**Visit note: air-conditioner plant, internal transport**

The plant wants a driverless tugger: a low vehicle that follows the magnetic tape already on its floor and pulls trains of caster dollies from the store to two assembly lines. People push these trains today. The plant runs its own vehicles and pays for every repair, so wearing parts should be standard and changed with hand tools. It's a middle-priced product, 200 a year.

- Tow 1,000 kg at up to 0.64 m/s. The lines are dead ends, so it must also tow the other way; there 0.3 m/s, on bends of 3 m or more, is enough.
- Restart fully loaded on a 2% slope. The floor is sealed concrete, swept each shift.
- A train has two rows, 712 to 880 mm apart, and one row may take the whole pull. Each drawbar ends in a DIN 444 M12 eye (bore 12, outside 25, 14 thick), centred 113 mm over the floor.
- One worker couples a train at either end without tools, with no hand force over 150 N.
- Three hours' towing per charge at 24 V, drawing at most 500 W steadily on the level. No battery lift over 25 kg.
- Without its train, at most 1,100 mm wide, 1,550 long and 1,400 high over everything that sticks out. At most 200 kg, for the workshop hoist.
- Controls used standing. People lean on them: 100 N at 950 mm.
- Indoors, 5 to 40 °C, in aisles shared with people: ISO 3691-4, and battery venting to EN 62485-3 (12 cm² in and out).

We are a sheet-metal and machine shop. This number pays for no press tools or moulds, and our tumbler takes blanks only up to 300 mm.

## Design

**What the train asks**

1. **Pull.** I plan on 180 kg of vehicle, so 1,180 kg moves. Rolling at 2% takes 1,180 × 9.81 × 0.02 = 232 N, and the slope doubles that to 463 N. A level start at 0.15 m/s² takes 409 N. One row may carry it all, so each coupling is sized for 500 N, up to 440 mm off centre: a yaw moment of 220 N m.

**Steering against a row that pulls off centre**

2. **One swivelling drive unit in front, two rigid castors behind.** Two fixed drive wheels amidships would be simpler. But at 500 N of pull and 329 N peak per wheel, their difference gives only (329 − 171) × 0.155 = 24 N m against 220, and the train would steer the vehicle. With 760 mm between swivel and castors, the yaw becomes a side force of 220 / 0.76 = 289 N on the tyres.

3. **One unit, not two.** A second unit would allow full speed both ways. Each sweeps a circle of 424 mm. Two of them, 352 mm of batteries, 260 of electrics and 104 of ends make 1,564 mm, over the limit. Tail first, the single unit steers from behind, hence 0.3 m/s and wide bends.

**Grip and speed**

4. **Weight on the drive.** The castors stand as far back as the tail allows, which leaves about 60% of the weight, 1,010 N, on the drive wheels. Two steel plates on the deck, right over the swivel, add 78 N. In tow the pull takes about 500 × 0.113 / 0.76 = 74 N off again.

5. **Each wheel.** The slope needs 232 N × 0.075 m = 17.4 N m. A 200 W motor gives 0.64 × 30 × 0.8 = 15 N m at 100 rpm after its gearhead, and a 17:21 chain makes that 18.5 N m at 81 rpm: 494 N for the pair, and 0.64 m/s on 150 mm tyres. The drivers hold a start to 520 N, within the gearhead's 20 N m. Motors 168 mm long can't lie end to end in the 260 mm between the tyres, so one lies ahead of the axle and one behind.

6. **Axles.** Two 6204 bearings carry about 544 N per wheel. Weight and the side force of a one-row restart (301 N) bring 544 × 67 + 301 × 75 = 59,000 N mm to the stub's root, and drive and chain pull 33,000 at right angles to that: together 67,600 / 1,054 = 64 MPa. The steel stub is pressed 0.06 mm oversize into the aluminium beam; 35 K of warming costs 0.01 mm of that.

7. **Keeping both tyres down.** A rocker of ±1.5° levels the axle. Four springs, 42 N/mm together and compressed 18.5 mm, bear 778 N of body and ballast with 10 mm of travel each way. Two profile rails guide them. The drives' peak of 660 N at the floor tilts each carriage with 660 × 0.214 / 2 = 71 N m, of its 330.

8. **Cables through the swivel.** A slip ring would wear, and a quarter turn each way is enough. The cables rise through a hollow slewing ring and lie loose in a pan, so the turn spreads over 0.7 m. Rubber-sleeved posts stop the unit at ±90°.

**Coupling at either end**

9. **A folding bar at each end.** One loose bar would have to be carried round. Each bar folds back over the deck instead; its weight gives 23 N m, or 23 / 0.222 = 104 N at the bar.

10. **Lock.** The pull acts 223 mm below the hinge and tries to lift the bar: 112 N m, or 2.8 kN on a 16 mm bolt 40 mm from the hinge. That bends the bolt with 2,800 × 7.5 / 306 = 69 MPa where it leaves the cheek. The bolt latches itself as the bar comes down on a polyurethane pad.

11. **Bar and couplings.** The bar is 12 mm S355. I estimate 166 MPa at 712 mm spacing and 225 MPa with the legs right out. Slots set the rows from 670 to 900 mm. A sprung drop pin holds each eye in a mouth 22 mm high.

**Body, energy and people**

12. **Sheet body.** A tube frame would need covers as well. Laser-cut sheet of 2 to 3 mm, welded to an 8 mm top plate, is frame and side cover in one.

13. **Batteries.** A single 24 V block would weigh about 42 kg; two 12 V blocks of 65 Ah weigh 21 kg each. A second pair would bring the vehicle to 222 kg. Towing draws about 232 × 0.64 / 0.6 = 247 W, plus an estimated 85 W of controls.

14. **Mast.** It stands amidships, clear of both folded bars. The 38 × 2 tube sees 100 N × 664 mm / 1,935 mm³ = 34 MPa.

15. **Stopping.** A scanner and a contact edge guard each end. A safety relay, not the control board, opens the contactor, removes drive torque and cuts the brake coils.

**Making, at 200 a year**

- Frame, covers, guards, brackets: laser-cut, and folded, rolled or welded where the shape needs it. Threads in the top plate, castor shelves, yoke and leg feet are cut after welding, which would pull them out of place.
- Edges: small blanks that a hand meets are tumbled. Decks, drive plates, ballast plates and tow bars are chamfered on the router; side panels, sills and lips are ground.
- Hitches, axle beam, coupling heads: milled 6061. Pins, stubs, hubs: turned C45. Nothing needs a press tool or a mould.
- Bought: gearmotors, chain, bearings, tyres, slewing ring, rails, castors, batteries, scanners, contact edges, switchgear, screen, lamps.
- Power cables run along the left side and most signals along the right. The mast's single cable plugs in under the battery hatch.

**Assembly and service**

1. Weld and coat the frame; fit scanners, contact edges, lamps, drivers, electrical tray and castors.
2. Build the drive unit on a bench, close its suspension, and bolt it in with four screws from above.
3. Wire the mast on a bench, pass its plug through the top plate and bolt it on.
4. Put in the batteries, the hollow panels at nose and tail, the decks, and the ballast plates on the front one.
5. Bolt on the hitches and shim the pads until the lock bolt has 0.5 mm of play.

With the rear bar down, the hatch comes off with six screws. The rear battery lifts out, and the front one slides back and follows. For work on the drive unit, slings round the hinge blocks lift the vehicle. It must then rest on four stands before anyone reaches under it. Their grooved rubber heads, 58 mm long, fit notches in the side panels' lower edges, and each bears about 490 N at most, with the front bar down and the rear one folded. A set comes with the first vehicle.

**Check against the brief**

- 1,000 kg at 0.64 m/s: met by calculation, 494 N against 232.
- Following the tape: a magnetic sensor on the drive unit and one in the tail read it; to be tested on your floor.
- Other way at 0.3 m/s, 3 m bends: to be tested.
- Slope restart: to be tested, and the weakest point. Without ballast it would need a friction of 520 / 935 = 0.56, and 0.64 with one row pulling at 880 mm. Clean floor gives 0.6 to 0.8; a dusty one at 0.45 serves only on the level, with both rows pulling. So the two plates over the swivel weigh 8 kg: one row's pull and side force make √(520² + 301²) = 601 N, which at 0.6 asks 601 / 0.6 = 1,002 N on the drive wheels, and they bear 935 + 78 = 1,013 N. That 1% doesn't cover my estimate of the weights, so the amount is to be settled on the scales; a third plate, 5 mm thick, fits under the folded bar. Can you keep the slope free of dust?
- Row spacing: met, 670 to 900 mm.
- Eye height: met at the tail for coupling, where the springs' full travel takes 2.5 of the 4 mm spare each way. In tow the lock's play lets the mouth rise by another 0.5 × 262 / 40 = 3.3 mm, so whether the drawbar then binds is to be tested. Met at the nose only on paper: with that bar down and the other folded, the springs carry about 120 N more, and the coupling sinks 120 / 42 × 1.52 = 4.3 mm, more than the 4 mm spare. So the nose's couplings sit 4 mm higher on their legs than the tail's, and end 0.3 mm low. But a tenth more load than I estimate would sink them another 0.1 × 898 / 42 × 1.52 = 3.2 mm, and the springs' own tolerance comes on top, so the height is to be measured before the nose's leg plates are welded. In tow the springs' full travel moves that mouth 15 mm either way, which is to be tested too. At both ends the movement in tow exceeds the spare 4 mm, so unless your drawbars hinge up and down, the mouths must be made taller. Do the drawbars hinge so?
- One-row pull: to be load-tested; I expect the coupling to give about 7 mm. The bar's 225 MPa stay below the 355 at which it yields, but fatigue at the slots' cut edges has to be worked out.
- Coupling without tools, hand force: met, 104 N to start the lift and a few newtons more on the way up; the lock's knob and the coupling pins take about 31 N each.
- Three hours and 500 W: about 330 W, or 990 of 1,560 Wh; to be tested. The 1,560 are nominal: lead blocks give less in three hours, at 5 °C and with age, which has to be worked out from their maker's curves.
- 24 V, battery lift: met, 21 kg.
- Size: met. 996 mm wide with the legs right out, 1,400 long with both bars down, 1,267 high.
- Mass: the first budget was 150 kg and the groups add up to about 180 with the ballast; met on paper, to be weighed.
- Controls used standing: met for the panel, whose screen is centred about 970 mm over the floor; missed for the isolator, charge socket and one stop button, which sit low on the tail and need a stoop, and for the nose's stop button, which is as low. May they stay there? Higher up, their power cables would have to climb the mast.
- Leaning: to be tested. With the front bar down and the rear one folded, the castors hold only about 555 N × 0.174 m = 97 N m against 95. Beyond that the body rocks until the rocker's stop brings in the drive wheels. That stop comes at 1.5°: the panel then gives 950 × sin 1.5° = 25 mm, where 3° would give 50, and the axle still follows the foot of a 2% slope taken aslant, 1.1°. It costs grip on rougher floors, so the angle is to be tested on yours.
- 5 to 40 °C: to be tested.
- ISO 3691-4: to be assessed. The stopping distance with a full train, downhill too, has to be worked out first, since it sets the scanners' fields. With only its scanner, its contact edge and the panel's buttons, the nose would have no stop button of its own. So it has one on its left cheek, wired to two inputs of the safety relay's extension.
- Venting: met, 15 cm² in and 16 at the narrowest place on the way out.
- Repairs with hand tools: met for whole wheels, chains, batteries and plugged devices; missed for a worn tyre, bush or wheel bearing, which needs a press. So whole wheels go on the spares list, and a screw puller for the bushes comes with the first vehicle.
- Price: not costed; parts and hours must be priced before release.

The place of the low controls and the size of the mouths must be settled before we release the design. The model that follows has neither the controls higher up nor the mouths taller.

design.py (build123d, millimetres) builds the pieces and their assembly, and ends with product, the parts list, where each made piece names the folder of its shop programs. Its other words: bodies: what moves as one, the first standing still; joins: how the copies of a body hold; joints: a tree, each at 0 in the pose drawn; stops: copies that meet at the end of a range; couples: gears, screws, belts and cables; rolls: how it runs on the floor; springs: their two ends; cables: drawn only; order: each copy with the way it comes from, and how far; show: about six seconds of the product at work; along: threaded on before the wire is fixed; carries: the load of its use; yearly: how many are made in a year; spec: the ratings, loads, sizes and flows of such a product; drives: what moves each axis; tools: tool points with their payload. Part 1 of 4:

FILE: design.py
"""Two-way tape-guided tugger AGV with a control mast and two folding tow bars.

The nose points to -y and +x is the vehicle's left. The body's ends are built alike, turned through 180 degrees.
A sprung two-wheel differential unit swivels under the front half; two rigid castors carry the rear.
Nose first it tows at up to 0.64 m/s; tail first it steers with its trailing wheels, at 0.3 m/s and on bends of 3 m or more.
For work on the drive unit it is hoisted by two slings round the hinge blocks, and set on four stands under the side panels.
"""
import math

from build123d import *


# ---- Body
HALF_W, SKIRT_Z, TOP_Z = 230, 25, 286
WALL_T, SIDE_T, SKIN_T, PLATE_T = 2.5, 3, 2, 8
EDGE_BREAK = 0.3  # chamfer on the open edges of the side panels, sills, scoops, decks, drive plates, ballast plates, air inlets and tow bars; small blanks are tumbled
INNER_X, UNDER_Z, DECK_Z = HALF_W - WALL_T, TOP_Z - PLATE_T, TOP_Z + SKIN_T
NOSE_Y, NOSE_R, CHIN_Z, CHEEK_X = 578, 100, 135, 155
FASCIA_Y, FASCIA_Z, SILL_Y, SILL_Z = 550, 168, 578, 68
FRAME_Y, DECK_Y, DECK_X = 462, 466, 229
HATCH_TO, SEAM = 355, 1  # the deck is parted at the mast and behind the batteries, so each plate comes off alone
DECK_SCREW_X, DECK_SCREW_Y = 208, (-450, -320, -100, -16, 16, 340, 371, 450)
RAIL_X = 191  # inner edge of the top frame's side rails
TRESTLE_Y, TRESTLE_L, TRESTLE_H = 390, 60, 5  # notches in the side panels' lower edges, for the grooved heads of four stands
SCOOP_TOP, SCOOP_KNEE, SCOOP_LIP_Z, SCOOP_R = (453, UNDER_Z), (470, 210), 176, 120
SCOOP_SCREW_X, SCOOP_SCREW_Y, SCOOP_SCREW_Z = 130, 436, 160
SCOOP_PLUG_RISE, SCOOP_PLUG_D = 45, 26
SEAM_SCREW_Y, SEAM_SCREW_Z = 487, (58, 120)
LAMP_RISE, BUTTON_HOLE = 8, 22.3  # IEC 60947-5-1 mounting hole
WINDOW_W, WINDOW_H, SCAN_Z = 80, 42, 96
SHELF_Z, SCANNER_SCREWS = 75, [(-24, 520), (24, 520)]
BUMPER_Z, BUMPER_SCREW_X, BUMPER_LEAD_X = 41, (-190, 0, 190), 100
SERVICE_Z, SERVICE_X = 125, {"charge": 70, "antenna": -70}  # in the tail's fascia
CROWN_RISE, ISOLATOR_W, ISOLATOR_L = 45, 48, 65  # the isolator and a stop button stand on the tail's cheeks, and another stop button on the nose's left one
REST_X, REST_W, REST_FLOOR = 201, 32, 14

# ---- Battery well and electrics
WELL_FROM, WELL_TO, FLOOR_Z, MAT_T = -62, 290, 35, 3
BATTERY_L, BATTERY_W, BATTERY_H, POLE_X, POLE_Y = 350, 167, 179, 145, 55
HANDLE_X, HANDLE_W, HANDLE_H = 163, 98, 28
BATTERY_PLAY = 1.5  # all round each block, which may be 2 over size
BATTERY_GAP = 6 + 2 * BATTERY_PLAY  # the tie rods stand between the blocks
WELL_Y, BATTERY_Z = (WELL_FROM + WELL_TO) / 2, FLOOR_Z + WALL_T + MAT_T
TIE_X, TIE_L = 100, 210
INLET_D, INLET_Y, OUTLET_W, OUTLET_H, OUTLET_X = 22, 60, 36, 10, range(-120, 121, 60)  # 15 cm2 in and 18 cm2 out, where EN 62485-3 asks 12
DUCT_X, DUCT_Z, DUCT_D = 200, 245, 40
DRIVER_X, DRIVER_Z, DRIVER_SCREW_X = 80, 228, 66
JUNCTION_X, JUNCTION_Z, JUNCTION_H, JUNCTION_SCREW = -195, 155, 30, 46
JUNCTION_PORTS = {"lamp 3": 27, "guide": 9, "encoder": -9, "lamp 4": -27}
TRAY_X, TRAY_Z, TRAY_TOP, TRAY_END, SPLASH_X, SPLASH_Z, SPLASH_END = 114, 27, 250, 560, 121, 160, 532
TRAY_STUDS = [(x, z) for x in (-100, 100) for z in (90, 240)]
DIN_Z, DIN_L, DIN_SCREW_X = 185, 234, 90
DIN_Y = WELL_TO + SIDE_T
DIN_UNITS = {"Terminal block": (18, 55), "Battery monitor": (27, 70), "Monitor fuse": (8, 60), "Breaker": (18, 70), "Driver fuse": (16, 80), "Charge fuse": (8, 60),  # width, depth
             "Control fuse": (8, 60), "Contactor": (36, 85), "Safety relay": (45, 110), "Safety extension": (22.5, 110), "Radio": (22.5, 80)}
DIN_WIDTHS = [width for width, _ in DIN_UNITS.values()]
DIN_X = {name: sum(DIN_WIDTHS) / 2 - sum(DIN_WIDTHS[:k]) - DIN_WIDTHS[k] / 2 for k, name in enumerate(DIN_UNITS)}
CONVERTER_Y, CONVERTER_Z, CONVERTER_L, CONVERTER_W, CONVERTER_H = 470, 115, 110, 70, 30
CONVERTER_SCREWS = [(x, y) for x in (-45, 45) for y in (-25, 25)]
SOCKET_X, SOCKET_Y, SOCKET_Z, SOCKET_L, SOCKET_THREAD, PLUG_L, TRUNK_HOLE = -100, 72, 262, 22, 10, 65, 34  # the mast's connector, under the battery hatch
BOARD_L, BOARD_W, BOARD_T, BOARD_R, BOARD_Y, STANDOFF_L = 160, 100, 1.6, 3, 420, 12
BOARD_HOLES = [(x, y) for x in (-75, 75) for y in (-45, 45)]
PLUGS = {"lamp 1": (-62, 42), "mast": (-40, 42), "nose": (-12, 42), "rear tags": (30, 42), "rear guide": (47, 42), "lamp 2": (62, 42), "drivers": (-50, 29),
         "supply": (-60, -42), "radio": (-42, -42), "safety relay": (-20, -42), "battery monitor": (50, -42)}
TAIL_SENSOR_Y, TAIL_READER_Y, SENSOR_SCREW_X = 526, 495, 40
CASTOR_X, CASTOR_Y, CASTOR_H, CASTOR_D = 174, 480, 165, 127  # as far back as the tail allows, which puts 60% of the weight on the drive wheels
CASTOR_HOLES = [(x, y) for x in (-33.5, 33.5) for y in (-46, 46)]  # 4 x 4.5 inch castor plate

# ---- Drive unit, about its swivel axis
UNIT_Y, TRACK, WHEEL_D, WHEEL_W = -280, 310, 150, 50
AXLE_Z = WHEEL_D / 2
BEAM_X, BEAM_Y, BEAM_LOW, BEAM_HIGH = 88, 28, -27, 55
BEAM_SCREWS = [(y, z) for y in (-18, 18) for z in (-17, 33)]
STUB_D, STUB_DEPTH, COLLAR_D = 22, 40, 28
TAIL_D, JOURNAL_D = STUB_D + 0.06, 19.99  # ground: v6 in the aluminium beam, so that it still grips when warm, and g6 in the bearings
PLATE_X, PLATE_Y, PLATE_Z = BEAM_X + PLATE_T, 160, 47
CHAIN_PITCH, ROLLER_D, TOOTH_W, CHAIN_X = 9.525, 6.35, 5.3, 114  # ISO 606 06B-1
CHAIN_INSIDE, LINK_H, LINK_T, CHAIN_PIN_L = 5.72, 8.2, 1.3, 13.5  # the connecting link reaches 10.1 from the middle, and the lane is 12 each way
MOTOR_TEETH, WHEEL_TEETH, SPAN_LINKS = 17, 21, 12


def rollers(teeth):
    """The rollers' centres round a sprocket, from the one on +x."""
    return [Vector(CHAIN_PITCH / 2 / math.sin(math.pi / teeth), 0).rotate(Axis.Z, 360 * k / teeth) for k in range(teeth)]


WHEEL_WRAP, MOTOR_WRAP = [[rollers(teeth)[k] * side for k in range(-(teeth // 4), teeth // 4 + 1)] for teeth, side in ((WHEEL_TEETH, -1), (MOTOR_TEETH, 1))]
SPAN = WHEEL_WRAP[0] - MOTOR_WRAP[-1]
MOTOR_Y = SPAN.X + math.sqrt((SPAN_LINKS * CHAIN_PITCH) ** 2 - SPAN.Y ** 2)
MOTOR_W, MOTOR_BOLT, TENSION = 90, 36.8, 3  # gearhead face, four M8 on a circle of 104
JACK_X, JACK_Z = 58, 14
MOTOR_BOLTS = [(a * MOTOR_BOLT, b * MOTOR_BOLT) for a in (-1, 1) for b in (-1, 1)]
HUB_D, NECK_D, PILOT_D, SPROCKET_PCD, WEB_PCD, WEB_HOLE = 100, 53, 34, 44, 74, 14
BEARING_D, BORE_D, BEARING_W, SEAT_Z, SPACER_L = 47, 20, 14, -19, 10  # 6204
CLIP_Z, CLIP_D, CLIP_W, END_THREAD = SEAT_Z + 2 * BEARING_W + SPACER_L, 49.5, 1.85, 18
SPROCKET_Z = CHAIN_X - TRACK / 2 - TOOTH_W / 2
GUARD_L, GUARD_T, GUARD_SCREW_Y, GUARD_WHEEL_HOLE, GUARD_MOTOR_HOLE = 200, 1.5, 50, 58, 48
BRACKET_SCREW_Z, SENSOR_Y, SENSOR_Z = (-25, 25), 182, 30
ROCKER_Z, ROCKER_D, ROCK, STOP_X = 110, 16, 1.5, 57.2
LUG_Y, YOKE_T, YOKE_Z, STOP_ARM_W = 30.5, 12, 160, 20
ROCKER_PIN_D, ROCKER_END, PIN_EDGE = ROCKER_D - 0.04, LUG_Y + YOKE_T + 5.5, 0.8
GROOVE_D, GROOVE_FROM, GROOVE_TO = 12, LUG_Y + YOKE_T + 0.6, LUG_Y + YOKE_T + 1.95
RING_Z, RING_H, RING_BORE, RING_D, INNER_PCD, OUTER_PCD = YOKE_Z + YOKE_T, 15, 55, 120, 66, 105
SPRUNG_Z, SPRUNG_T = RING_Z + RING_H + 1, 12
SPRUNG_TOP = SPRUNG_Z + SPRUNG_T
BUFFER_D, BUFFER_X, BUFFER_L, BUFFER_CORE, BUFFER_THREAD = 22, 77, SPRUNG_Z - YOKE_Z, 16, 18
BUFFERS = [(x, -(STOP_ARM_W + BUFFER_D) / 2) for x in (-BUFFER_X, BUFFER_X)]
SPRING_X, SPRING_Y, TRAVEL = 56, 78, 10  # it stands in mid-stroke, with this travel each way
SEATS = [(x, y) for x in (-SPRING_X, SPRING_X) for y in (-SPRING_Y, SPRING_Y)]
SPRING_PLATE_T, CUP_D, CUP_BORE, CUP_FLOOR, CUP_HOLE = 10, 52, 46, 4.5, 11
PAN_TOP, SPRING_TOP = SPRUNG_TOP + SKIN_T, UNDER_Z - SPRING_PLATE_T
SPRING_FOOT, EDGE_X, EDGE_Y = PAN_TOP + CUP_FLOOR, SPRING_X + CUP_D / 2, SPRING_Y + CUP_D / 2
SHOULDER_D, SHOULDER_L, SHOULDER_THREAD = 10, SPRING_TOP - SPRUNG_Z + TRAVEL, 13  # ISO 7379
GUIDE_X, GUIDE_Y, GUIDE_Z = 113, -12, 214  # the middle of each rail's underside
RAIL_W, RAIL_H, RAIL_L, RAIL_PITCH, RAIL_GRIP = 23, 22, 106, 60, 13  # profile rail HGR25
CARRIAGE_W, CARRIAGE_H, CARRIAGE_L = 48, 40, 84  # HGH25CA
CARRIAGE_SCREWS = [(x, z) for x in (-17.5, 17.5) for z in (-17.5, 17.5)]
UPRIGHT_W, UPRIGHT_T, UPRIGHT_L, UPRIGHT_LIP, UPRIGHT_SCREW_Y, RAIL_SEAT = 36, 16, 58, 2, (-27, -48), RAIL_W + 0.1
HANGER_W, HANGER_D, HANGER_FOOT, HANGER_GRIP = 54, 44, -30, 28
HANGER_SCREWS = [(x, CARRIAGE_H + HANGER_D / 2 + y) for x in (-12, 12) for y in (-12, 12)]
UNIT_SCREWS = [(side * x, y) for side in (-1, 1) for x, y in ((71, -10), (GUIDE_X, 90))]
BALLAST_L, BALLAST_W, BALLAST_SCREWS = 350, 184, [(x, y) for x in (-75, 75) for y in (-45, 45)]  # two plates of 4 kg on the front deck, under the folded bar
PAN_X, PAN_Y, PAN_RIM, PAN_SCREWS = 192, -156, 35, [(side * x, y) for side in (-1, 1) for x, y in ((GUIDE_X, -90), (18, 92))]
SADDLE_X, SADDLE_Y, SADDLE_H, SADDLE_WAYS = 166, 60, 11, {8: -10, 5: 6.5, 4: 13}  # each cable's diameter, and its place across the saddle
TUBE_D, TUBE_BORE, TUBE_L, TUBE_FOOT, ENCODER_SCREW_Y = 38, 32, 56, YOKE_T + 2, 44

# ---- Hitch and tow bar, about the hinge, with the bar lowered
HINGE_Y, HINGE_Z, HINGE_D = 410, 336, 12
BASE_X, BASE_T, STAND_FROM, STAND_TO, STAND_TOP = 84, 12, -32, 56, 44
BASE_TOP = TOP_Z + BASE_T - HINGE_Z
HITCH_SCREWS = [(x, y) for x in (-70, 70) for y in (-18, 40)]
STAND_X, STAND_T, STAND_SCREW_Y = 48, 12, (-16, 36)
HINGE_PIN_D, HINGE_END = HINGE_D - 0.04, STAND_X + STAND_T / 2 + 5.5
HINGE_GROOVE_D, HINGE_GROOVE_FROM, HINGE_GROOVE_TO = 10, STAND_X + STAND_T / 2 + 0.5, STAND_X + STAND_T / 2 + 1.75
LEDGE_X, LEDGE_W, LEDGE_T, LEDGE_GRIP, LEDGE_SCREW_Z, LEDGE_DOWEL_Z = 57, 38, 32, 20, -7, -19
PAD_D, PAD_H, PAD_FLOOR, PAD_ROOM = 25, 20, 2.5, 32
BLOCK_W, BLOCK_FROM, BLOCK_TO, BLOCK_LOW = 79.6, -28, 24, -18
ARM_W, ARM_Z, ARM_R, BAR_T, BAR_W, BAR_SPAN, BAR_Y = 78, 9, 20, 12, 60, 940, 222
SHIM_T = 1.5  # 0 to 3 under the pad move the arm by 0.8 either way at the lock's bolt, where plate and pad stray by 0.7
PAD_SINK = PAD_H + SHIM_T - ARM_Z
ARM_SCREWS, ARM_DOWELS = [(x, -18) for x in (-30, -10, 10, 30)], [(-30, 15), (30, 15)]  # the dowels take the twist when only one row pulls
DOWEL_D, DOWEL_L = {"Arm dowel": 8, "Ledge dowel": 6}, 24
DOWEL_SEAT = {name: d - 0.02 for name, d in DOWEL_D.items()}  # ISO 2338 m6 dowels are pressed into hinge block and cheek, which alone keep them
DOWEL_SLOT_L, DOWEL_SLOT_W = DOWEL_D["Arm dowel"] + 1, DOWEL_D["Arm dowel"] + 0.03  # the arm's second dowel stands in a slot that points to the first, so any bar fits any block
SLOT_FROM, SLOT_TO, SLOT_Y, SLOT_W = 335, 450, 11, 9
REST_Y, REST_H = HINGE_Y - BAR_Y, HINGE_Z - ARM_Z - BAR_T - DECK_Z
BOLT_D, BOLT_Y, BOLT_NOSE, BOLT_SHANK, BOLT_TRAVEL, KNOB_AT = 16, 40, 24, 14, 12, 43
BOLT_RAMP, RAMP_TURN, BOLT_FLAT = 12, 25, 5.5  # the ramp is turned toward the hinge, since the arm meets it while still 29 degrees up
BOLT_LEAD, LEAD_ANGLE, BOLT_PLAY = 1, 20, 0.5  # the play is set with the pad's shims
BOLT_Z = ARM_Z + BAR_T + BOLT_FLAT + BOLT_PLAY
LOCK_L, LOCK_W, LOCK_LOW, LOCK_HIGH, LOCK_ROOM = 65, 32, -28, 13, 32
LOCK_SCREWS = [(-20, -9), (-20, 9)]
LEG_X, LEG_W, LEG_WALL, LEG_R, LEG_L, LEG_PLATE_T, FOOT_L = 356, 40, 3, 4.5, 251, 6, 56
NOSE_LIFT = 4  # the nose's couplings sit higher on their legs, since the springs sink when that bar is lowered
HEAD_W, HEAD_D, HEAD_H, JAW_W, JAW_D, JAW_H = 76, 28, 103, 96, 42, 50
MOUTH_FROM, MOUTH_TO, MOUTH_BACK, MOUTH_R, MOUTH_W, THROAT_W, LIPS_W = 8, 30, 18, 6.5, 88, 14, JAW_W + 18
EYE_D = 25  # DIN 444 M12 eye, bore 12 and 14 thick, which tilts 8 degrees on the pin
HEAD_SCREWS, CAP_SCREW_X = [(x, z) for x in (-30, 30) for z in (19, 58)], 20
PIN_D, PIN_Y, PIN_OUT, PIN_SEAT, PIN_COLLAR, PIN_TIP, PIN_TAPER = 10, 14, 14, 35, 3, 5, 8
VEE_Y = PIN_Y - (EYE_D / 2 + 0.5) * 2 ** 0.5  # apex of the right-angled seat that centres the eye under the pin
VEE_W, THROAT_Y = 2 * (MOUTH_BACK - VEE_Y), VEE_Y + THROAT_W / 2
PIN_TRAVEL = PIN_OUT + MOUTH_TO

# ---- Mast
MAST_D, MAST_WALL, MAST_TOP = 38, 2, 980
FLANGE_D, FLANGE_T, FLANGE_PCD = 90, 8, 70
SLEEVE_D, SLEEVE_WALL, SLEEVE_H, SLEEVE_SCREW_Z, SLEEVE_SCREW_L = 48, 4.5, 46, (18, 36), 8  # round the mast's foot
SPOT_ARM_Z, SPOT_Y, SPOT_DIP, LIGHT_ARM_Z, LIGHT_Y = 820, 48, 20, 886, -81
MAST_PORT_Z, MAST_PORT_D = 850, 16
LIGHT_D, LIGHT_STEM, LIGHT_BASE, TIER_H = 50, 199, 56, 39
PANEL_AT, PANEL_LEAN, PANEL_L, PANEL_H, PANEL_D, PANEL_T = (64, 0, 929), 28, 280, 160, 80, SKIN_T
PANEL_OFFSET, SCREEN_X, STOP_BUTTON_X = -10, -10, 118
SCREEN_SCREWS = [(SCREEN_X + x, y) for x in (-95, 95) for y in (-50, 50)]
CLAMP_SCREWS, CLAMP_PORT, CLAMP_W, CLAMP_BACK = [(x, y) for x in (-18, 18) for y in (10, 56)], 36, 54, 28
CLAMP_SET_Z, PANEL_PORT_D = (935, 968), 22
PANEL_SCREW_X = 100
SWITCH_Y, SWITCH_Z, SPEAKER_X, SPEAKER_SCREW_X, BACK_STOP = {"reset": -25, "key": -58}, 42, -80, 38, (105, 45)  # in the panel's aft wall and in its back
SPLIT_X, SPLIT_Y, SPLIT_L, SPLIT_W, SPLIT_SCREW_X = 20, -57, 100, 26, 40  # the distributor in the panel

UP, DOWN, LEFT, RIGHT, AFT, FORE = (0, 0, 1), (0, 0, -1), (1, 0, 0), (-1, 0, 0), (0, 1, 0), (0, -1, 0)
ON = (Align.CENTER, Align.CENTER, Align.MIN)
CLEAR = {3: 3.4, 4: 4.5, 5: 5.5, 6: 6.6, 8: 9}
CLINCH = {4: 5.4, 6: 8.7}  # holes for self-clinching nuts
PANEL = Plane(PANEL_AT, x_dir=AFT, z_dir=Vector(LEFT).rotate(Axis.Y, -PANEL_LEAN))
LAMP, CROWN = [Plane((0, NOSE_Y - NOSE_R, TOP_Z - NOSE_R), x_dir=LEFT, z_dir=Vector(AFT).rotate(Axis.X, rise)).offset(NOSE_R) for rise in (LAMP_RISE, CROWN_RISE)]


# ---- Features that many pieces use
def circle_of(pcd, count, start=0):
    return [(pcd / 2 * math.cos(a), pcd / 2 * math.sin(a)) for a in (math.radians(start + 360 * k / count) for k in range(count))]


def outline(*corners):
    """A sketch through corners (u, v); a third number rounds that corner."""
    with BuildSketch() as sketch:
        Polygon(*[corner[:2] for corner in corners], align=None)
        for u, v, *radius in corners:
            if radius:
                fillet(sketch.vertices().sort_by_distance((u, v, 0))[0], radius[0])
    return sketch.sketch


def bent(t, *path):
    """The section of a folded sheet that lies left of the path. Inside radii are t, or a corner's third number."""
    points = [Vector(*corner[:2]) for corner in path]
    normals = [(b - a).normalized().rotate(Axis.Z, 90) for a, b in zip(points, points[1:])]
    near, far = [path[0]], [tuple(points[0] + normals[0] * t)[:2]]
    for corner, point, before, after in zip(path[1:], points[1:], normals, normals[1:]):
        inside, left = (*corner[2:], t)[0], before.cross(after).Z > 0
        mitre = point + (before + after) * (t / (1 + before.dot(after)))
        near.append((point.X, point.Y, inside + t * left))
        far.append((mitre.X, mitre.Y, inside + t * (not left)))
    return outline(*near, path[-1], tuple(points[-1] + normals[-1] * t)[:2], *far[::-1])


def turned(*corners):
    """The half section of a round piece through corners (diameter, z); a third number chamfers that corner."""
    with BuildSketch(Plane.XZ) as sketch:
        Polygon(*[(d / 2, z) for d, z, *_ in corners], align=None)
        for d, z, *size in corners:
            if size:
                chamfer(sketch.vertices().sort_by_distance((d / 2, z, 0))[0], size[0])
    return sketch.sketch


def holes(mouths, way, d, depth, sink=0):
    """Holes from each mouth along way, countersunk at 90 degrees to the diameter sink."""
    with Locations(*[Plane(mouth, z_dir=way) for mouth in mouths]):
        Cylinder(d / 2, depth, align=ON, mode=Mode.SUBTRACT)
        if sink:
            Cone(sink / 2, d / 2, (sink - d) / 2, align=ON, mode=Mode.SUBTRACT)


def block(x, y, z, mode=Mode.ADD):
    """A box between the limits x, y and z."""
    with Locations((sum(x) / 2, sum(y) / 2, sum(z) / 2)):
        Box(abs(x[1] - x[0]), abs(y[1] - y[0]), abs(z[1] - z[0]), mode=mode)


def both(size):
    return -size, size


# ---- Frame: welded from laser-cut steel, then powder-coated
def make_side_panel():
    """Its +x face, whose edges are broken, is the outer one."""
    with BuildPart() as panel:
        block(both(WALL_T / 2), both(FRAME_Y), (SKIRT_Z, TOP_Z))
        for y in both(TRESTLE_Y):
            block(both(WALL_T / 2), (y - TRESTLE_L / 2, y + TRESTLE_L / 2), (SKIRT_Z, SKIRT_Z + TRESTLE_H), Mode.SUBTRACT)
    return panel.part


def make_end_panel():
    """The outer wall of a cheek. It is thinner than the side panel, and meets it in a stepped seam."""
    with BuildPart() as panel:
        extrude(Plane.YZ * outline((FRAME_Y, SKIRT_Z), (SILL_Y, SKIRT_Z), (SILL_Y, SILL_Z, 2 * SKIN_T), (FASCIA_Y, SILL_Z, SKIN_T), (FASCIA_Y, CHIN_Z),
                                   (NOSE_Y, CHIN_Z, 2 * SKIN_T), (NOSE_Y, TOP_Z, NOSE_R), (FRAME_Y, TOP_Z)), SKIN_T / 2, both=True)
    return panel.part


def make_nose_panel():
    """The end panel with two screws beside its seam."""
    with BuildPart() as panel:
        add(make_end_panel())
        holes([(SKIN_T / 2, SEAM_SCREW_Y, z) for z in SEAM_SCREW_Z], RIGHT, CLEAR[4], SKIN_T)
    return panel.part


def make_seam_tab():
    """Welded inside the side panel; its screw draws the nose panel into line"""
    with BuildPart() as tab:
        extrude(outline((-45, -9, 2), (9, -9, 2), (9, 9, 2), (-45, 9, 2)), SIDE_T, dir=DOWN)
        holes([(0, 0)], DOWN, 4, SIDE_T)
    return tab.part


def deck_screws(y_from=-DECK_Y, y_to=DECK_Y):
    return [(x, y) for y in DECK_SCREW_Y if y_from < y < y_to for x in both(DECK_SCREW_X)]


def hitch_screws(end):
    return [(x, end * (HINGE_Y + y)) for x, y in HITCH_SCREWS]


def rest_screws(end):
    return [(x, end * REST_Y) for x in both(REST_X)]


def scoop_screws(end):
    return [(x, end * SCOOP_SCREW_Y) for x in both(SCOOP_SCREW_X)]


def make_top_frame():
    """Carries the hitches, the mast and the drive unit. The mast's plug passes through the hole in its middle"""
    with BuildPart() as frame:
        with BuildSketch():
            Rectangle(2 * INNER_X, 2 * FRAME_Y)
            for y_from, y_to in ((-170, WELL_FROM - 12), (54, WELL_TO - 4), (WELL_TO + 14, 372)):  # over the drivers, the batteries and the DIN rail
                with Locations((0, (y_from + y_to) / 2)):
                    RectangleRounded(2 * RAIL_X, y_to - y_from, 8, mode=Mode.SUBTRACT)
            with Locations(*[(x, -335) for x in both(RAIL_X - 50)]):  # the suspension's rails rise toward these
                RectangleRounded(100, 150, 8, mode=Mode.SUBTRACT)
            with Locations((0, UNIT_Y)):
                Circle(55, mode=Mode.SUBTRACT)
            Circle(TRUNK_HOLE / 2, mode=Mode.SUBTRACT)
        extrude(amount=-PLATE_T)
        holes(deck_screws(), DOWN, 4, PLATE_T)
        holes(rest_screws(1) + rest_screws(-1), DOWN, 6, PLATE_T)
        holes(hitch_screws(1) + hitch_screws(-1) + circle_of(FLANGE_PCD, 4, 45), DOWN, 8, PLATE_T)
        holes([(x, UNIT_Y + y) for x, y in UNIT_SCREWS], DOWN, CLEAR[8], PLATE_T, sink=17.92)
        holes([(x, UNIT_Y + y) for x, y in BALLAST_SCREWS], DOWN, 6, PLATE_T)
        holes([(x, UNIT_Y + y) for x, y in SEATS], DOWN, 10, PLATE_T)  # room for the tips of the spring bolts
        holes(scoop_screws(1) + scoop_screws(-1), DOWN, CLEAR[4], PLATE_T)
    return frame.part


def make_socket_tab():
    """Welded on edge under the top frame, it holds the mast's socket in the hatch's opening"""
    top = UNDER_Z - SOCKET_Z
    with BuildPart() as tab:
        extrude(Plane.YZ * outline((-55, top), (-55, -20, 6), (16, -20, 6), (16, top, 4)), SIDE_T, dir=RIGHT)
        holes([(0, 0, 0)], RIGHT, BUTTON_HOLE, SIDE_T)
    return tab.part


def make_battery_well():
    """The floor and both bulkheads in one fold. The rear battery lifts out through the hatch, and the front one slides back and follows.

    Air comes in below. Charging gas leaves over the front bulkhead, away from the switchgear, and goes out by the slot over the nose's scoop
    """
    with BuildPart() as well:
        extrude(Plane.YZ * bent(WALL_T, (WELL_FROM, UNDER_Z), (WELL_FROM, FLOOR_Z), (WELL_TO, FLOOR_Z), (WELL_TO, UNDER_Z)), INNER_X, both=True)
        holes([(x, WELL_FROM, DUCT_Z) for x in both(DUCT_X)], AFT, DUCT_D, WELL_TO - WELL_FROM)
        holes([(x, WELL_Y, FLOOR_Z) for x in both(TIE_X)], UP, CLINCH[6], WALL_T)
        holes([(x + dx, WELL_FROM, DRIVER_Z) for x in both(DRIVER_X) for dx in both(DRIVER_SCREW_X)], AFT, CLINCH[4], WALL_T)
        holes([(x, WELL_TO, z) for x, z in TRAY_STUDS], FORE, 5, WALL_T)
        holes([(x, WELL_TO, DIN_Z) for x in both(DIN_SCREW_X)], FORE, 10, WALL_T)  # room for the rail's nuts
        holes([(JUNCTION_X, WELL_FROM, JUNCTION_Z + z) for z in both(JUNCTION_SCREW)], AFT, CLINCH[4], WALL_T)
        holes([(x, WELL_Y + y, FLOOR_Z) for x in both(INNER_X - 24) for y in both(INLET_Y)], UP, INLET_D, WALL_T)
        with BuildSketch(Plane.XZ.offset(-WELL_FROM)):
            with Locations(*[(x, UNDER_Z) for x in OUTLET_X]):
                RectangleRounded(OUTLET_W, 2 * OUTLET_H, 2)
        extrude(amount=-WALL_T, mode=Mode.SUBTRACT)
    return well.part


def make_battery_stop():
    with BuildPart() as stop:
        extrude(Plane.YZ * outline((-150, 0), (150, 0), (150, 25, 8), (-150, 25, 8)), SIDE_T / 2, both=True)
    return stop.part


def make_nose_fascia():
    with BuildPart() as fascia:
        extrude(Plane.YZ * bent(SKIN_T, (SILL_Y, SKIRT_Z), (SILL_Y, SILL_Z), (FASCIA_Y, SILL_Z), (FASCIA_Y, FASCIA_Z)), INNER_X, both=True)
        with BuildSketch(Plane.XZ.offset(-FASCIA_Y)):
            with Locations((0, SCAN_Z)):
                RectangleRounded(WINDOW_W, WINDOW_H, 2)
        extrude(amount=SKIN_T, mode=Mode.SUBTRACT)
        holes([(x, FASCIA_Y, SCOOP_SCREW_Z) for x in both(SCOOP_SCREW_X)], FORE, CLINCH[4], SKIN_T)
        holes([(x, SILL_Y, BUMPER_Z) for x in BUMPER_SCREW_X], FORE, CLEAR[5], SKIN_T)
        holes([(BUMPER_LEAD_X, SILL_Y, BUMPER_Z)], FORE, 8, SKIN_T)
    return fascia.part


def make_tail_fascia():
    """The nose's fascia with holes for the charge socket and the antenna"""
    with BuildPart() as fascia:
        add(make_nose_fascia())
        holes([(x, FASCIA_Y, SERVICE_Z) for x in SERVICE_X.values()], FORE, BUTTON_HOLE, SKIN_T)
    return fascia.part


def make_cheek_wall():
    """At the tail it stands on the castor's shelf, and leads that load up into the top frame."""
    back, foot = FRAME_Y - 22, CASTOR_H + PLATE_T
    with BuildPart() as wall:
        extrude(Plane.YZ * outline((FASCIA_Y, CHIN_Z), (NOSE_Y, CHIN_Z, 2 * SKIN_T), (NOSE_Y, TOP_Z, NOSE_R), (FRAME_Y, TOP_Z), (FRAME_Y, UNDER_Z),
                                   (back, UNDER_Z), (back, foot), (FASCIA_Y - 4, foot), (FASCIA_Y - 4, FASCIA_Z), (FASCIA_Y, FASCIA_Z)), SKIN_T / 2, both=True)
    return wall.part


SKIN_W = INNER_X - CHEEK_X - SKIN_T
SKIN_X = INNER_X - SKIN_W / 2


def make_cheek_skin():
    with BuildPart() as skin:
        extrude(Plane.YZ * bent(SKIN_T, (FASCIA_Y, CHIN_Z), (NOSE_Y, CHIN_Z), (NOSE_Y, TOP_Z, NOSE_R - SKIN_T), (FRAME_Y, TOP_Z)), SKIN_W / 2, both=True)
        holes([LAMP.origin], -LAMP.z_dir, BUTTON_HOLE, 2 * SKIN_T)
    return skin.part


def make_switch_skin():
    """The cheek's skin with a hole for the isolator or a stop button, which are reached from the side, ahead of the lowered bar"""
    with BuildPart() as skin:
        add(make_cheek_skin())
        holes([CROWN.origin], -CROWN.z_dir, BUTTON_HOLE, 2 * SKIN_T)
    return skin.part


def make_scanner_shelf():
    back = FASCIA_Y - SKIN_T
    with BuildPart() as shelf:
        extrude(outline((-45, back), (-45, back - 48, 6), (45, back - 48, 6), (45, back)), SIDE_T, dir=DOWN)
        holes(SCANNER_SCREWS, DOWN, CLEAR[4], SIDE_T)
    return shelf.part


def make_castor_shelf():
    half = INNER_X - CASTOR_X
    with BuildPart() as shelf:
        extrude(outline((-half, -66, 4), (half, -66, 4), (half, 60, 4), (-half, 60, 4)), PLATE_T, dir=UP)
        holes(CASTOR_HOLES, UP, 8, PLATE_T)
    return shelf.part


# ---- Covers
SCOOP_LEGS = [(Vector(0, *end) - Vector(0, *SCOOP_KNEE)).normalized() for end in (SCOOP_TOP, (FASCIA_Y + SKIN_T, SCOOP_LIP_Z))]
SCOOP_CENTRE = Vector(0, *SCOOP_KNEE) + (SCOOP_LEGS[0] + SCOOP_LEGS[1]) * (SCOOP_R / SCOOP_LEGS[0].cross(SCOOP_LEGS[1]).length)
SCOOP_PLUG = Plane(SCOOP_CENTRE, x_dir=LEFT, z_dir=Vector(AFT).rotate(Axis.X, SCOOP_PLUG_RISE)).offset(-SCOOP_R)


def make_scoop():
    """The hollow stainless panel between the cheeks; two tabs reach under the top frame. Its four screws are outside, and the rear one is the hatch to the electrics."""
    lip = FASCIA_Y + SKIN_T
    with BuildPart() as scoop:
        extrude(Plane.YZ * bent(SKIN_T, (lip, SCOOP_SCREW_Z - 8), (lip, SCOOP_LIP_Z), (*SCOOP_KNEE, SCOOP_R), SCOOP_TOP, (SCOOP_SCREW_Y - 10, UNDER_Z)), CHEEK_X - 0.5, both=True)
        rise = (Vector(0, *SCOOP_TOP) - Vector(0, *SCOOP_KNEE)).normalized()
        with Locations(Plane(Vector(0, *SCOOP_TOP) - rise * 8, x_dir=LEFT, z_dir=rise)):
            Box(2 * SCOOP_SCREW_X - 50, 80, 40, align=ON, mode=Mode.SUBTRACT)
        block(both(SCOOP_SCREW_X - 25), (SCOOP_SCREW_Y - 10, SCOOP_TOP[0] - 4), (UNDER_Z - SKIN_T, UNDER_Z), Mode.SUBTRACT)
        holes([(x, lip, SCOOP_SCREW_Z) for x in both(SCOOP_SCREW_X)], FORE, CLEAR[4], SKIN_T)
        holes([SCOOP_PLUG.offset(SKIN_T).origin], -SCOOP_PLUG.z_dir, BUTTON_HOLE, 3 * SKIN_T)
        holes([(x, SCOOP_SCREW_Y, UNDER_Z) for x in both(SCOOP_SCREW_X)], DOWN, CLINCH[4], SKIN_T)
    return scoop.part


def deck(y_from, y_to):
    """A polished deck plate, notched where the mast and the hitches stand on the frame."""
    with BuildPart() as plate:
        with BuildSketch():
            with Locations((0, (y_from + y_to) / 2)):
                RectangleRounded(2 * DECK_X, y_to - y_from, 2)
            with Locations(*[(0, y) for y in both(DECK_Y)]):
                RectangleRounded(2 * BASE_X + 2 * SEAM, 2 * (DECK_Y - HINGE_Y - STAND_FROM + SEAM), 5, mode=Mode.SUBTRACT)
            Circle(FLANGE_D / 2 + SEAM, mode=Mode.SUBTRACT)
        extrude(amount=SKIN_T)
        holes(deck_screws(y_from, y_to), UP, CLEAR[4], SKIN_T)
        if y_from < UNIT_Y < y_to:
            holes([(x, UNIT_Y + y) for x, y in BALLAST_SCREWS], UP, CLEAR[6], SKIN_T)
        for end in (1, -1):
            if y_from < end * REST_Y < y_to:
                holes(rest_screws(end), UP, CLEAR[6], SKIN_T)
            if y_from < end * SCOOP_SCREW_Y < y_to:
                holes(scoop_screws(end), UP, CLEAR[4], SKIN_T)
    return plate.part


def make_front_deck():
    return deck(-DECK_Y, -SEAM / 2)


def make_battery_hatch():
    return deck(SEAM / 2, HATCH_TO)


def make_rear_deck():
    return deck(HATCH_TO + SEAM, DECK_Y)


def make_ballast_plate():
    """Lies on the front deck with its middle over the swivel, so that its whole weight goes to the drive wheels."""
    with BuildPart() as plate:
        with BuildSketch():
            RectangleRounded(BALLAST_L, BALLAST_W, 10)
        extrude(amount=PLATE_T)
        holes(BALLAST_SCREWS, UP, CLEAR[6], PLATE_T)
    return plate.part


def make_rest_block():
    with BuildPart() as rest:
        with BuildSketch():
            RectangleRounded(REST_W, REST_W, 4)
        extrude(amount=REST_H)
        holes([(0, 0, REST_H)], DOWN, CLEAR[6], REST_H)
        holes([(0, 0, REST_H)], DOWN, 13, REST_H - REST_FLOOR)
    return rest.part


# ---- Batteries and electrics
def make_battery_mat():
    """Polypropylene, on which a block slides with 60 N. The two butt together round the tie rods, between the stops and the bulkheads."""
    middle = (BATTERY_W + BATTERY_GAP) / 2
    with BuildPart() as mat:
        with BuildSketch():
            with Locations((0, middle - 0.5)):
                RectangleRounded(BATTERY_L + BATTERY_PLAY, BATTERY_W + 2, 3, align=(Align.CENTER, Align.MAX))
            with Locations(*[(x, middle) for x in both(TIE_X)]):
                Circle(6, mode=Mode.SUBTRACT)
        extrude(amount=-MAT_T)
    return mat.part


def make_battery_clamp():
    with BuildPart() as clamp:
        with BuildSketch():
            RectangleRounded(2 * TIE_X + 40, 50, 6)
        extrude(amount=SIDE_T)
        holes([(x, 0) for x in both(TIE_X)], UP, CLEAR[6], SIDE_T)
    return clamp.part


TRAY_FLOOR = TRAY_Z + SIDE_T


def make_tray():
    """A pan whose sides keep the castors' spray off the electrics. Aluminium, so that the rear guide sensor reads the tape through it; the tag reader has a window."""
    sides_from = WELL_TO + 3 * SIDE_T
    with BuildPart() as tray:
        extrude(Plane.YZ * bent(SIDE_T, (WELL_TO, TRAY_TOP), (WELL_TO, TRAY_Z), (TRAY_END, TRAY_Z)), TRAY_X, both=True)
        extrude(Plane.XZ.offset(-sides_from) * bent(SIDE_T, (-SPLASH_X, SPLASH_Z), (-SPLASH_X, TRAY_Z), (SPLASH_X, TRAY_Z), (SPLASH_X, SPLASH_Z)), SPLASH_END - sides_from, dir=AFT)
        with BuildSketch(Plane.XY.offset(TRAY_Z)):
            with Locations((0, TAIL_READER_Y)):
                RectangleRounded(2 * SENSOR_SCREW_X - 14, 20, 3)
        extrude(amount=SIDE_T, mode=Mode.SUBTRACT)
        holes([(x, WELL_TO, z) for x, z in TRAY_STUDS], AFT, CLEAR[5], SIDE_T)
        holes([(x, WELL_TO, DIN_Z) for x in both(DIN_SCREW_X)], AFT, CLINCH[4], SIDE_T)
        holes([(x, BOARD_Y + y, TRAY_Z) for x, y in BOARD_HOLES], UP, 4.2, SIDE_T)
        holes([(x, y, TRAY_Z) for x in both(SENSOR_SCREW_X) for y in (TAIL_SENSOR_Y, TAIL_READER_Y)], UP, CLEAR[4], SIDE_T)
        holes([(-SPLASH_X, CONVERTER_Y + y, CONVERTER_Z + z) for y, z in CONVERTER_SCREWS], LEFT, CLEAR[3], SIDE_T)
    return tray.part


def make_control_board():
    with BuildPart() as board:
        with BuildSketch():
            RectangleRounded(BOARD_L, BOARD_W, BOARD_R)
        extrude(amount=BOARD_T)
        holes(BOARD_HOLES, UP, 3.2, BOARD_T)
    return board.part


# ---- Drive unit
def make_axle_beam():
    rocker = ROCKER_Z - AXLE_Z
    with BuildPart() as beam:
        extrude(Plane.XZ * outline((-BEAM_X, BEAM_LOW), (BEAM_X, BEAM_LOW), (BEAM_X, BEAM_HIGH), (-BEAM_X, BEAM_HIGH)), BEAM_Y, both=True)
        for side in (1, -1):
            holes([(0, side * BEAM_Y, rocker)], (0, -side, 0), ROCKER_D + 4, BEAM_Y, sink=ROCKER_D + 5)
            holes([(side * STOP_X, side * BEAM_Y, rocker)], (0, -side, 0), 8, 20)
            holes([(side * JACK_X, side * BEAM_Y, JACK_Z)], (0, -side, 0), 6, 18)
            holes([(side * BEAM_X, 0, 0)], (-side, 0, 0), STUB_D, BEAM_X, sink=STUB_D + 1)
            holes([(side * BEAM_X, y, z) for y, z in BEAM_SCREWS], (-side, 0, 0), 8, 22)
    return beam.part


def make_drive_plate():
    """Carries one motor, and slips off over the stub axle; a jack screw in the beam pushes the motor along its slots to tension the chain."""
    with BuildPart() as plate:
        with BuildSketch(Plane.YZ):
            RectangleRounded(2 * PLATE_Y, 2 * PLATE_Z, 4)
            with Locations((MOTOR_Y, 0)):
                SlotCenterToCenter(2 * TENSION, 40.4, mode=Mode.SUBTRACT)
                with Locations(*MOTOR_BOLTS):
                    SlotCenterToCenter(2 * TENSION, CLEAR[8], mode=Mode.SUBTRACT)
            with Locations((-MOTOR_Y, 0)):  # lightens it, clear of the chain's case
                Circle(30, mode=Mode.SUBTRACT)
        extrude(amount=PLATE_T)
        holes([(0, 0, 0)], LEFT, COLLAR_D + 1, PLATE_T)
        holes([(0, y, z) for y, z in BEAM_SCREWS], LEFT, CLEAR[8], PLATE_T)
        for end in (1, -1):
            holes([(PLATE_T / 2, MOTOR_Y / 2 + y, end * PLATE_Z) for y in both(GUARD_SCREW_Y)], (0, 0, -end), 4, 12)
            holes([(PLATE_T / 2, end * PLATE_Y, z) for z in BRACKET_SCREW_Z], (0, -end, 0), 4, 12)
    return plate.part


def make_stub_axle():
    """About the middle of the tyre; the tail is pressed into the beam, and an end screw clamps the bearings."""
    collar, tail, end = BEAM_X - TRACK / 2, BEAM_X - TRACK / 2 - STUB_DEPTH, CLIP_Z - 0.5
    with BuildPart() as axle:
        revolve(turned((0, tail), (TAIL_D, tail, 1), (TAIL_D, collar), (COLLAR_D, collar, 0.5), (COLLAR_D, SEAT_Z, 0.5), (JOURNAL_D, SEAT_Z),
                       (JOURNAL_D, end, 0.8), (0, end)), Axis.Z)
        holes([(0, 0, end)], DOWN, 8, END_THREAD)
    return axle.part


def make_wheel_hub():
    """Takes a press-on tyre, two 6204 bearings and a DIN 472 ring; a ring of holes lightens it."""
    face, end, rim, seat = SPROCKET_Z + TOOTH_W, WHEEL_W / 2, HUB_D + 0.2, BEARING_D - 0.02  # the seat is N7
    with BuildPart() as hub:
        revolve(turned((COLLAR_D + 2, SPROCKET_Z), (PILOT_D - 0.05, SPROCKET_Z, 0.5), (PILOT_D - 0.05, face), (NECK_D, face, 0.5), (NECK_D, -end), (rim, -end, 1), (rim, end, 1),
                       (seat, end, 0.5), (seat, CLIP_Z + CLIP_W), (CLIP_D, CLIP_Z + CLIP_W), (CLIP_D, CLIP_Z), (seat, CLIP_Z), (seat, SEAT_Z),
                       (41, SEAT_Z), (41, SEAT_Z - 1), (COLLAR_D + 2, SEAT_Z - 1)), Axis.Z)
        holes([(x, y, face) for x, y in circle_of(SPROCKET_PCD, 4, 45)], UP, 5, 14)
        holes([(x, y, end) for x, y in circle_of(WEB_PCD, 10)], DOWN, WEB_HOLE, WHEEL_W)
    return hub.part


def ring(bore, outside, length, edge=0.3):
    with BuildPart() as sleeve:
        revolve(turned((bore, 0), (outside, 0, edge), (outside, length, edge), (bore, length)), Axis.Z)
    return sleeve.part


def make_inner_spacer():
    return ring(BORE_D + 0.3, 26, SPACER_L)


def make_outer_spacer():
    return ring(41, BEARING_D - 0.3, SPACER_L)


def sprocket_teeth(teeth, side):
    """06B teeth: a seat round each roller, and flanks struck from its neighbours."""
    seat, height = ROLLER_D / 2 + 0.1, 20
    with BuildSketch() as sketch:
        with BuildLine():
            centres = [centre * side for centre in rollers(teeth)]
            for a, b, c in zip(centres, centres[1:] + centres, centres[2:] + centres):
                flank = (b - a).normalized() * (CHAIN_PITCH - seat)
                tips = b - flank.rotate(Axis.Z, height), a + flank.rotate(Axis.Z, -height)
                ThreePointArc(b - flank, b - flank.rotate(Axis.Z, height / 2), tips[0])
                Line(*tips)
                ThreePointArc(tips[1], a + flank.rotate(Axis.Z, -height / 2), a + flank)
                ThreePointArc(a + flank, b - b.normalized() * seat, b + (c - b).normalized() * seat)
        make_face()
    return sketch.sketch


def make_wheel_sprocket():
    with BuildPart() as sprocket:
        extrude(sprocket_teeth(WHEEL_TEETH, -1), TOOTH_W, dir=UP)
        holes([(0, 0)], UP, PILOT_D, TOOTH_W)
        holes(circle_of(SPROCKET_PCD, 4, 45), UP, CLEAR[5], TOOTH_W)
    return sprocket.part


def chain_guard(motor_side):
    """Half of the chain's case, about the middle between the shafts. No finger passes between it and the hubs."""
    wall, end = TRACK / 2 - WHEEL_W / 2 - BEAM_X - 2 - GUARD_T, GUARD_L / 2 - GUARD_T
    with BuildPart() as guard:
        extrude(Plane.XZ * bent(GUARD_T, (0.2, PLATE_Z), (wall, PLATE_Z), (wall, 0.5)), end - GUARD_T, both=True)
        extrude(Plane.YZ.offset(2 * PLATE_T) * bent(GUARD_T, (-end, 0.5), (-end, PLATE_Z), (end, PLATE_Z), (end, 0.5)), wall - GUARD_T - 2 * PLATE_T, dir=LEFT)
        holes([(wall, motor_side * MOTOR_Y / 2, 0)], LEFT, GUARD_MOTOR_HOLE, GUARD_T)
        holes([(wall, -motor_side * MOTOR_Y / 2, 0)], LEFT, GUARD_WHEEL_HOLE, GUARD_T)
        holes([(PLATE_T / 2, y, PLATE_Z) for y in both(GUARD_SCREW_Y)], UP, CLEAR[4], GUARD_T)
    return guard.part


def make_upper_guard():
    return chain_guard(1)


def make_lower_guard():
    return chain_guard(-1)


def make_sensor_bracket():
    """Ties the drive plates together, and holds a sensor 30 over the floor. The tag reader reads through the notch."""
    sole, outer = SENSOR_Z - AXLE_Z - SIDE_T, PLATE_X + 3
    with BuildPart() as bracket:
        extrude(Plane.YZ * bent(SIDE_T, (PLATE_Y, 35), (PLATE_Y, sole), (SENSOR_Y + 13, sole)), outer, both=True)
        fillet(bracket.edges().filter_by(Axis.Z).group_by(Axis.Y)[-1], 20)
        with BuildSketch(Plane.XY.offset(sole)):
            with Locations((0, SENSOR_Y + 13)):
                RectangleRounded(2 * SENSOR_SCREW_X - 14, 50, 3)
        extrude(amount=SIDE_T, mode=Mode.SUBTRACT)
        holes([(x, PLATE_Y, z) for x in both(BEAM_X + PLATE_T / 2) for z in BRACKET_SCREW_Z], AFT, CLEAR[4], SIDE_T)
        holes([(x, SENSOR_Y, sole) for x in both(SENSOR_SCREW_X)], UP, CLEAR[4], SIDE_T)
    return bracket.part


def make_yoke_lug():
    """About the rocker pin. The head of a screw in the beam rises 1.5 to the arm's underside, which ends the rocking one way; the other lug ends it the other way. So far out, 0.1 mm shifts that stop by only 0.1 degrees."""
    top = YOKE_Z - ROCKER_Z
    with BuildPart() as lug:
        extrude(Plane.XZ * outline((-42, top), (-42, -20, 8), (46, -20, 8), (46, 8, 3), (68, 8, 2), (68, 20, 6), (46, 20, 4), (42, top)), YOKE_T, dir=AFT)
        holes([(0, 0, 0)], AFT, ROCKER_D, YOKE_T)
    return lug.part


def make_yoke_bridge():
    """Its arm meets a rubber buffer after a quarter turn either way."""
    half, arm = 50, STOP_ARM_W / 2
    with BuildPart() as bridge:
        extrude(outline((-half, -half, 12), (half, -half, 12), (half, half, 12), (arm, half, 6), (arm, BUFFER_X + 6, 3), (-arm, BUFFER_X + 6, 3), (-arm, half, 6), (-half, half, 12)), YOKE_T, dir=UP)
        holes([(0, 0)], UP, TUBE_D + 0.5, YOKE_T)
        holes(circle_of(INNER_PCD, 4, 45), UP, 5, YOKE_T)
    return bridge.part


def clipped_pin(d, end, groove_d, groove_from, groove_to):
    """A pin with a groove for a DIN 6799 clip at each end."""
    half = [(d, groove_from), (groove_d, groove_from), (groove_d, groove_to), (d, groove_to), (d, end, PIN_EDGE), (0, end)]
    with BuildPart() as pin:
        revolve(turned(*[(size, -z, *edge) for size, z, *edge in half[::-1]], *half), Axis.Z)
    return pin.part


def make_rocker_pin():
    return clipped_pin(ROCKER_PIN_D, ROCKER_END, GROOVE_D, GROOVE_FROM, GROOVE_TO)


def make_cable_tube():
    """Leads the cables through yoke and swivel, clear of every cut edge, and turns the encoder."""
    stem, seat = TUBE_D - 0.04, RING_BORE - 0.05
    with BuildPart() as tube:
        revolve(turned((TUBE_BORE, -TUBE_FOOT, 1.5), (stem, -TUBE_FOOT, 0.5), (stem, 0), (seat, 0, 0.5), (seat, 12, 0.5), (stem, 12), (stem, TUBE_L, 0.5), (TUBE_BORE, TUBE_L, 1.5)), Axis.Z)
    return tube.part


def mirrored(*half):
    """An outline from its half on +x."""
    return outline(*half, *[(-x, *rest) for x, *rest in half[::-1]])


def at_guides(points):
    return [(side + x, GUIDE_Y + y) for side in both(GUIDE_X) for x, y in points]


def make_sprung_plate():
    """The rails' uprights float in their holes, and are screwed tight last, with the carriages on the rails."""
    wing, heel, waist = GUIDE_X + UPRIGHT_W / 2, GUIDE_Y - UPRIGHT_T - 1, BUFFER_X + BUFFER_D / 2 + 2
    with BuildPart() as plate:
        with BuildSketch():
            add(mirrored((wing, -EDGE_Y, 20), (wing, heel, 2), (waist, heel, 4), (waist, -16, 4), (EDGE_X, -8, 4), (EDGE_X, EDGE_Y, 20)))
            with Locations((0, -SPRING_Y)):
                RectangleRounded(56, 30, 8, mode=Mode.SUBTRACT)
        extrude(amount=SPRUNG_T)
        holes([(0, 0)], UP, TUBE_D + 6, SPRUNG_T)
        holes(SEATS, UP, SHOULDER_D + 2, SPRUNG_T)
        holes(circle_of(OUTER_PCD, 6), UP, CLEAR[5], SPRUNG_T)
        holes(BUFFERS + at_guides([(0, y) for y in UPRIGHT_SCREW_Y]), UP, CLEAR[8], SPRUNG_T)
        holes([(0, y) for y in both(ENCODER_SCREW_Y)] + PAN_SCREWS, UP, 4, SPRUNG_T)
    return plate.part

def make_spring_plate():
    """Takes the springs and the carriages' hangers, so that the suspension is built on the bench and bolted in as one."""
    wing, toe = GUIDE_X + HANGER_W / 2, GUIDE_Y + RAIL_H + 6
    with BuildPart() as plate:
        with BuildSketch():
            add(mirrored((EDGE_X + 2, -EDGE_Y, 24), (EDGE_X + 2, toe, 12), (wing, toe, 6), (wing, EDGE_Y, 14)))
            RectangleRounded(120, 106, 14, mode=Mode.SUBTRACT)
        extrude(amount=-SPRING_PLATE_T)
        holes(SEATS + UNIT_SCREWS, DOWN, 8, SPRING_PLATE_T)
        holes(at_guides(HANGER_SCREWS), DOWN, CLEAR[8], SPRING_PLATE_T, sink=18.3)
    return plate.part


def make_rail_upright():
    """Stands on the sprung plate and reaches down past its edge, with the rail in a groove.

    The drives' peak of 660 N at the floor tilts each carriage with 71 N m, of the 330 that it bears, and this foot with 66, of the 160 at which it would lift.
    """
    sole, end = SPRUNG_TOP - GUIDE_Z, RAIL_L / 2
    with BuildPart() as upright:
        extrude(Plane.YZ * outline((UPRIGHT_LIP, 4 - end), (UPRIGHT_LIP, end), (-20, end, 2), (-UPRIGHT_L, sole + 30, 2), (-UPRIGHT_L, sole), (-UPRIGHT_T, sole), (-UPRIGHT_T, 4 - end, 2)),
                UPRIGHT_W / 2, both=True)
        block(both(RAIL_SEAT / 2), (0, UPRIGHT_LIP), both(end), Mode.SUBTRACT)
        holes([(0, 0, z) for z in both(RAIL_PITCH / 2)], FORE, 6, UPRIGHT_T)
        holes([(0, y, sole) for y in UPRIGHT_SCREW_Y], UP, 8, 22)
    return upright.part


def make_carriage_hanger():
    """Hangs under the spring plate on four screws, which bear 350 N m before it lifts; the drives' peak brings 88."""
    top, back = SPRING_TOP - GUIDE_Z, CARRIAGE_H + HANGER_D
    with BuildPart() as hanger:
        block(both(HANGER_W / 2), (CARRIAGE_H, back), (HANGER_FOOT, top))
        holes([(x, back, z) for x, z in CARRIAGE_SCREWS], FORE, CLEAR[6], HANGER_D)
        holes([(x, back, z) for x, z in CARRIAGE_SCREWS], FORE, 11, HANGER_D - HANGER_GRIP)
        holes([(x, y, top) for x, y in HANGER_SCREWS], DOWN, 8, 20)
    return hanger.part


def make_spring_cup():
    """Guides a spring and keeps the cables off its coils. Its rim ends the bump, and the head of the bolt inside ends the droop."""
    rim = SPRING_TOP - TRAVEL - PAN_TOP
    with BuildPart() as cup:
        revolve(turned((CUP_HOLE, 0), (CUP_D, 0, 0.5), (CUP_D, rim, 0.5), (CUP_BORE, rim, 0.5), (CUP_BORE, CUP_FLOOR), (CUP_HOLE, CUP_FLOOR)), Axis.Z)
    return cup.part


def make_cable_pan():
    """Lies on the sprung plate, over both tyres. The swivel's cables turn on its floor, and its rim keeps them in."""
    bend, rim = 3 * SKIN_T, PAN_RIM
    near, far = GUIDE_Y - UPRIGHT_L - 2, GUIDE_Y + CARRIAGE_H + HANGER_D + 3
    inner, outer, middle = GUIDE_X - HANGER_W / 2 - 3, GUIDE_X + HANGER_W / 2 + 3, SPRING_Y - CUP_D / 2
    with BuildPart() as pan:
        extrude(Plane.XZ.offset(-EDGE_Y) * bent(SKIN_T, (-PAN_X, rim), (-PAN_X, 0), (PAN_X, 0), (PAN_X, rim)), EDGE_Y - PAN_Y - bend, dir=FORE)
        extrude(Plane.YZ * bent(SKIN_T, (PAN_Y, rim), (PAN_Y, 0), (0, 0)), PAN_X - bend, both=True)
        extrude(mirrored((inner, -middle, 2), (inner, near, 2), (outer, near, 2), (outer, far, 2), (inner, far, 2), (inner, middle, 2)), SKIN_T, dir=UP, mode=Mode.SUBTRACT)
        holes(SEATS, UP, SHOULDER_D + 3, SKIN_T)
        holes(PAN_SCREWS, UP, CLEAR[4], SKIN_T)
        holes([(x, SADDLE_Y) for x in both(SADDLE_X)], UP, CLINCH[4], SKIN_T)
    return pan.part


def make_stop_post():
    """Ends the swivel's turn; its foot keeps a rubber sleeve on."""
    foot, core = BUFFER_D - 2, BUFFER_CORE
    with BuildPart() as post:
        revolve(turned((0, -BUFFER_L - 3), (foot, -BUFFER_L - 3, 0.5), (foot, -BUFFER_L, 0.3), (core, -BUFFER_L), (core, 0, 0.5), (0, 0)), Axis.Z)
        holes([(0, 0)], DOWN, 8, BUFFER_THREAD)
    return post.part


SPRINGS = {  # wire, outside diameter, active coils, free length, fitted length
    "Suspension spring": (4.5, 44, 6.5, 80, SPRING_TOP - SPRING_FOOT),  # the four give 42 N/mm, and bear 778 N of body and ballast in mid-stroke
    "Lock spring": (1.4, 18.5, 5, 36, LOCK_ROOM - 4),
    "Pin spring": (1.2, 17, 10, 78, HEAD_H - PIN_SEAT - PIN_COLLAR),
}


def spring(name):
    wire, outside, _, _, fitted = SPRINGS[name]
    with BuildPart() as coil:
        Cylinder(outside / 2, fitted, align=ON)
        Cylinder(outside / 2 - wire, fitted, align=ON, mode=Mode.SUBTRACT)
    return coil.part


def make_suspension_spring():
    return spring("Suspension spring")


# ---- Hitch
def make_hitch_base():
    with BuildPart() as base:
        extrude(outline((-BASE_X, STAND_FROM, 5), (BASE_X, STAND_FROM, 5), (BASE_X, STAND_TO, 5), (-BASE_X, STAND_TO, 5)), BASE_T, dir=UP)
        holes(HITCH_SCREWS, UP, CLEAR[8], BASE_T)
        holes([(x, y) for x in both(STAND_X) for y in STAND_SCREW_Y], UP, CLEAR[6], BASE_T, sink=13.6)
    return base.part


def make_hitch_cheek():
    """Drilled alike for both sides; the lock goes on one of them."""
    face = STAND_T / 2
    with BuildPart() as cheek:
        extrude(Plane.YZ * outline((STAND_FROM, BASE_TOP), (STAND_TO, BASE_TOP), (STAND_TO, STAND_TOP, 4), (STAND_FROM, STAND_TOP, 4)), face, both=True)
        for side in (1, -1):
            holes([(side * face, 0, 0)], (-side, 0, 0), HINGE_D + 4, face, sink=HINGE_D + 5)
        holes([(face, BOLT_Y, BOLT_Z)], RIGHT, BOLT_D, STAND_T)
        holes([(face, BOLT_Y + y, BOLT_Z + z) for z, y in LOCK_SCREWS], RIGHT, 5, STAND_T)
        holes([(0, y, BASE_TOP) for y in STAND_SCREW_Y], UP, 6, 18)
        holes([(0, STAND_TO, LEDGE_SCREW_Z)], FORE, 6, 18)
        holes([(0, STAND_TO, LEDGE_DOWEL_Z)], FORE, DOWEL_SEAT["Ledge dowel"], DOWEL_L / 2 + 3)
    return cheek.part


def make_hitch_ledge():
    """Carries the lowered arm on a polyurethane pad, which has room to bulge in its pocket. Its dowels take the shear of a dropped bar, and its screws the prying."""
    with BuildPart() as ledge:
        block(both(LEDGE_X), (0, LEDGE_W), (-LEDGE_T, 0))
        holes([(x, LEDGE_W, LEDGE_SCREW_Z) for x in both(STAND_X)], FORE, CLEAR[6], LEDGE_W)
        holes([(x, LEDGE_W, LEDGE_SCREW_Z) for x in both(STAND_X)], FORE, 11, LEDGE_W - LEDGE_GRIP)
        holes([(x, LEDGE_W, LEDGE_DOWEL_Z) for x in both(STAND_X)], FORE, DOWEL_D["Ledge dowel"], LEDGE_W)
        holes([(0, LEDGE_W / 2)], DOWN, PAD_ROOM, PAD_SINK)
        holes([(0, LEDGE_W / 2, -PAD_SINK)], DOWN, 5, 16)
    return ledge.part
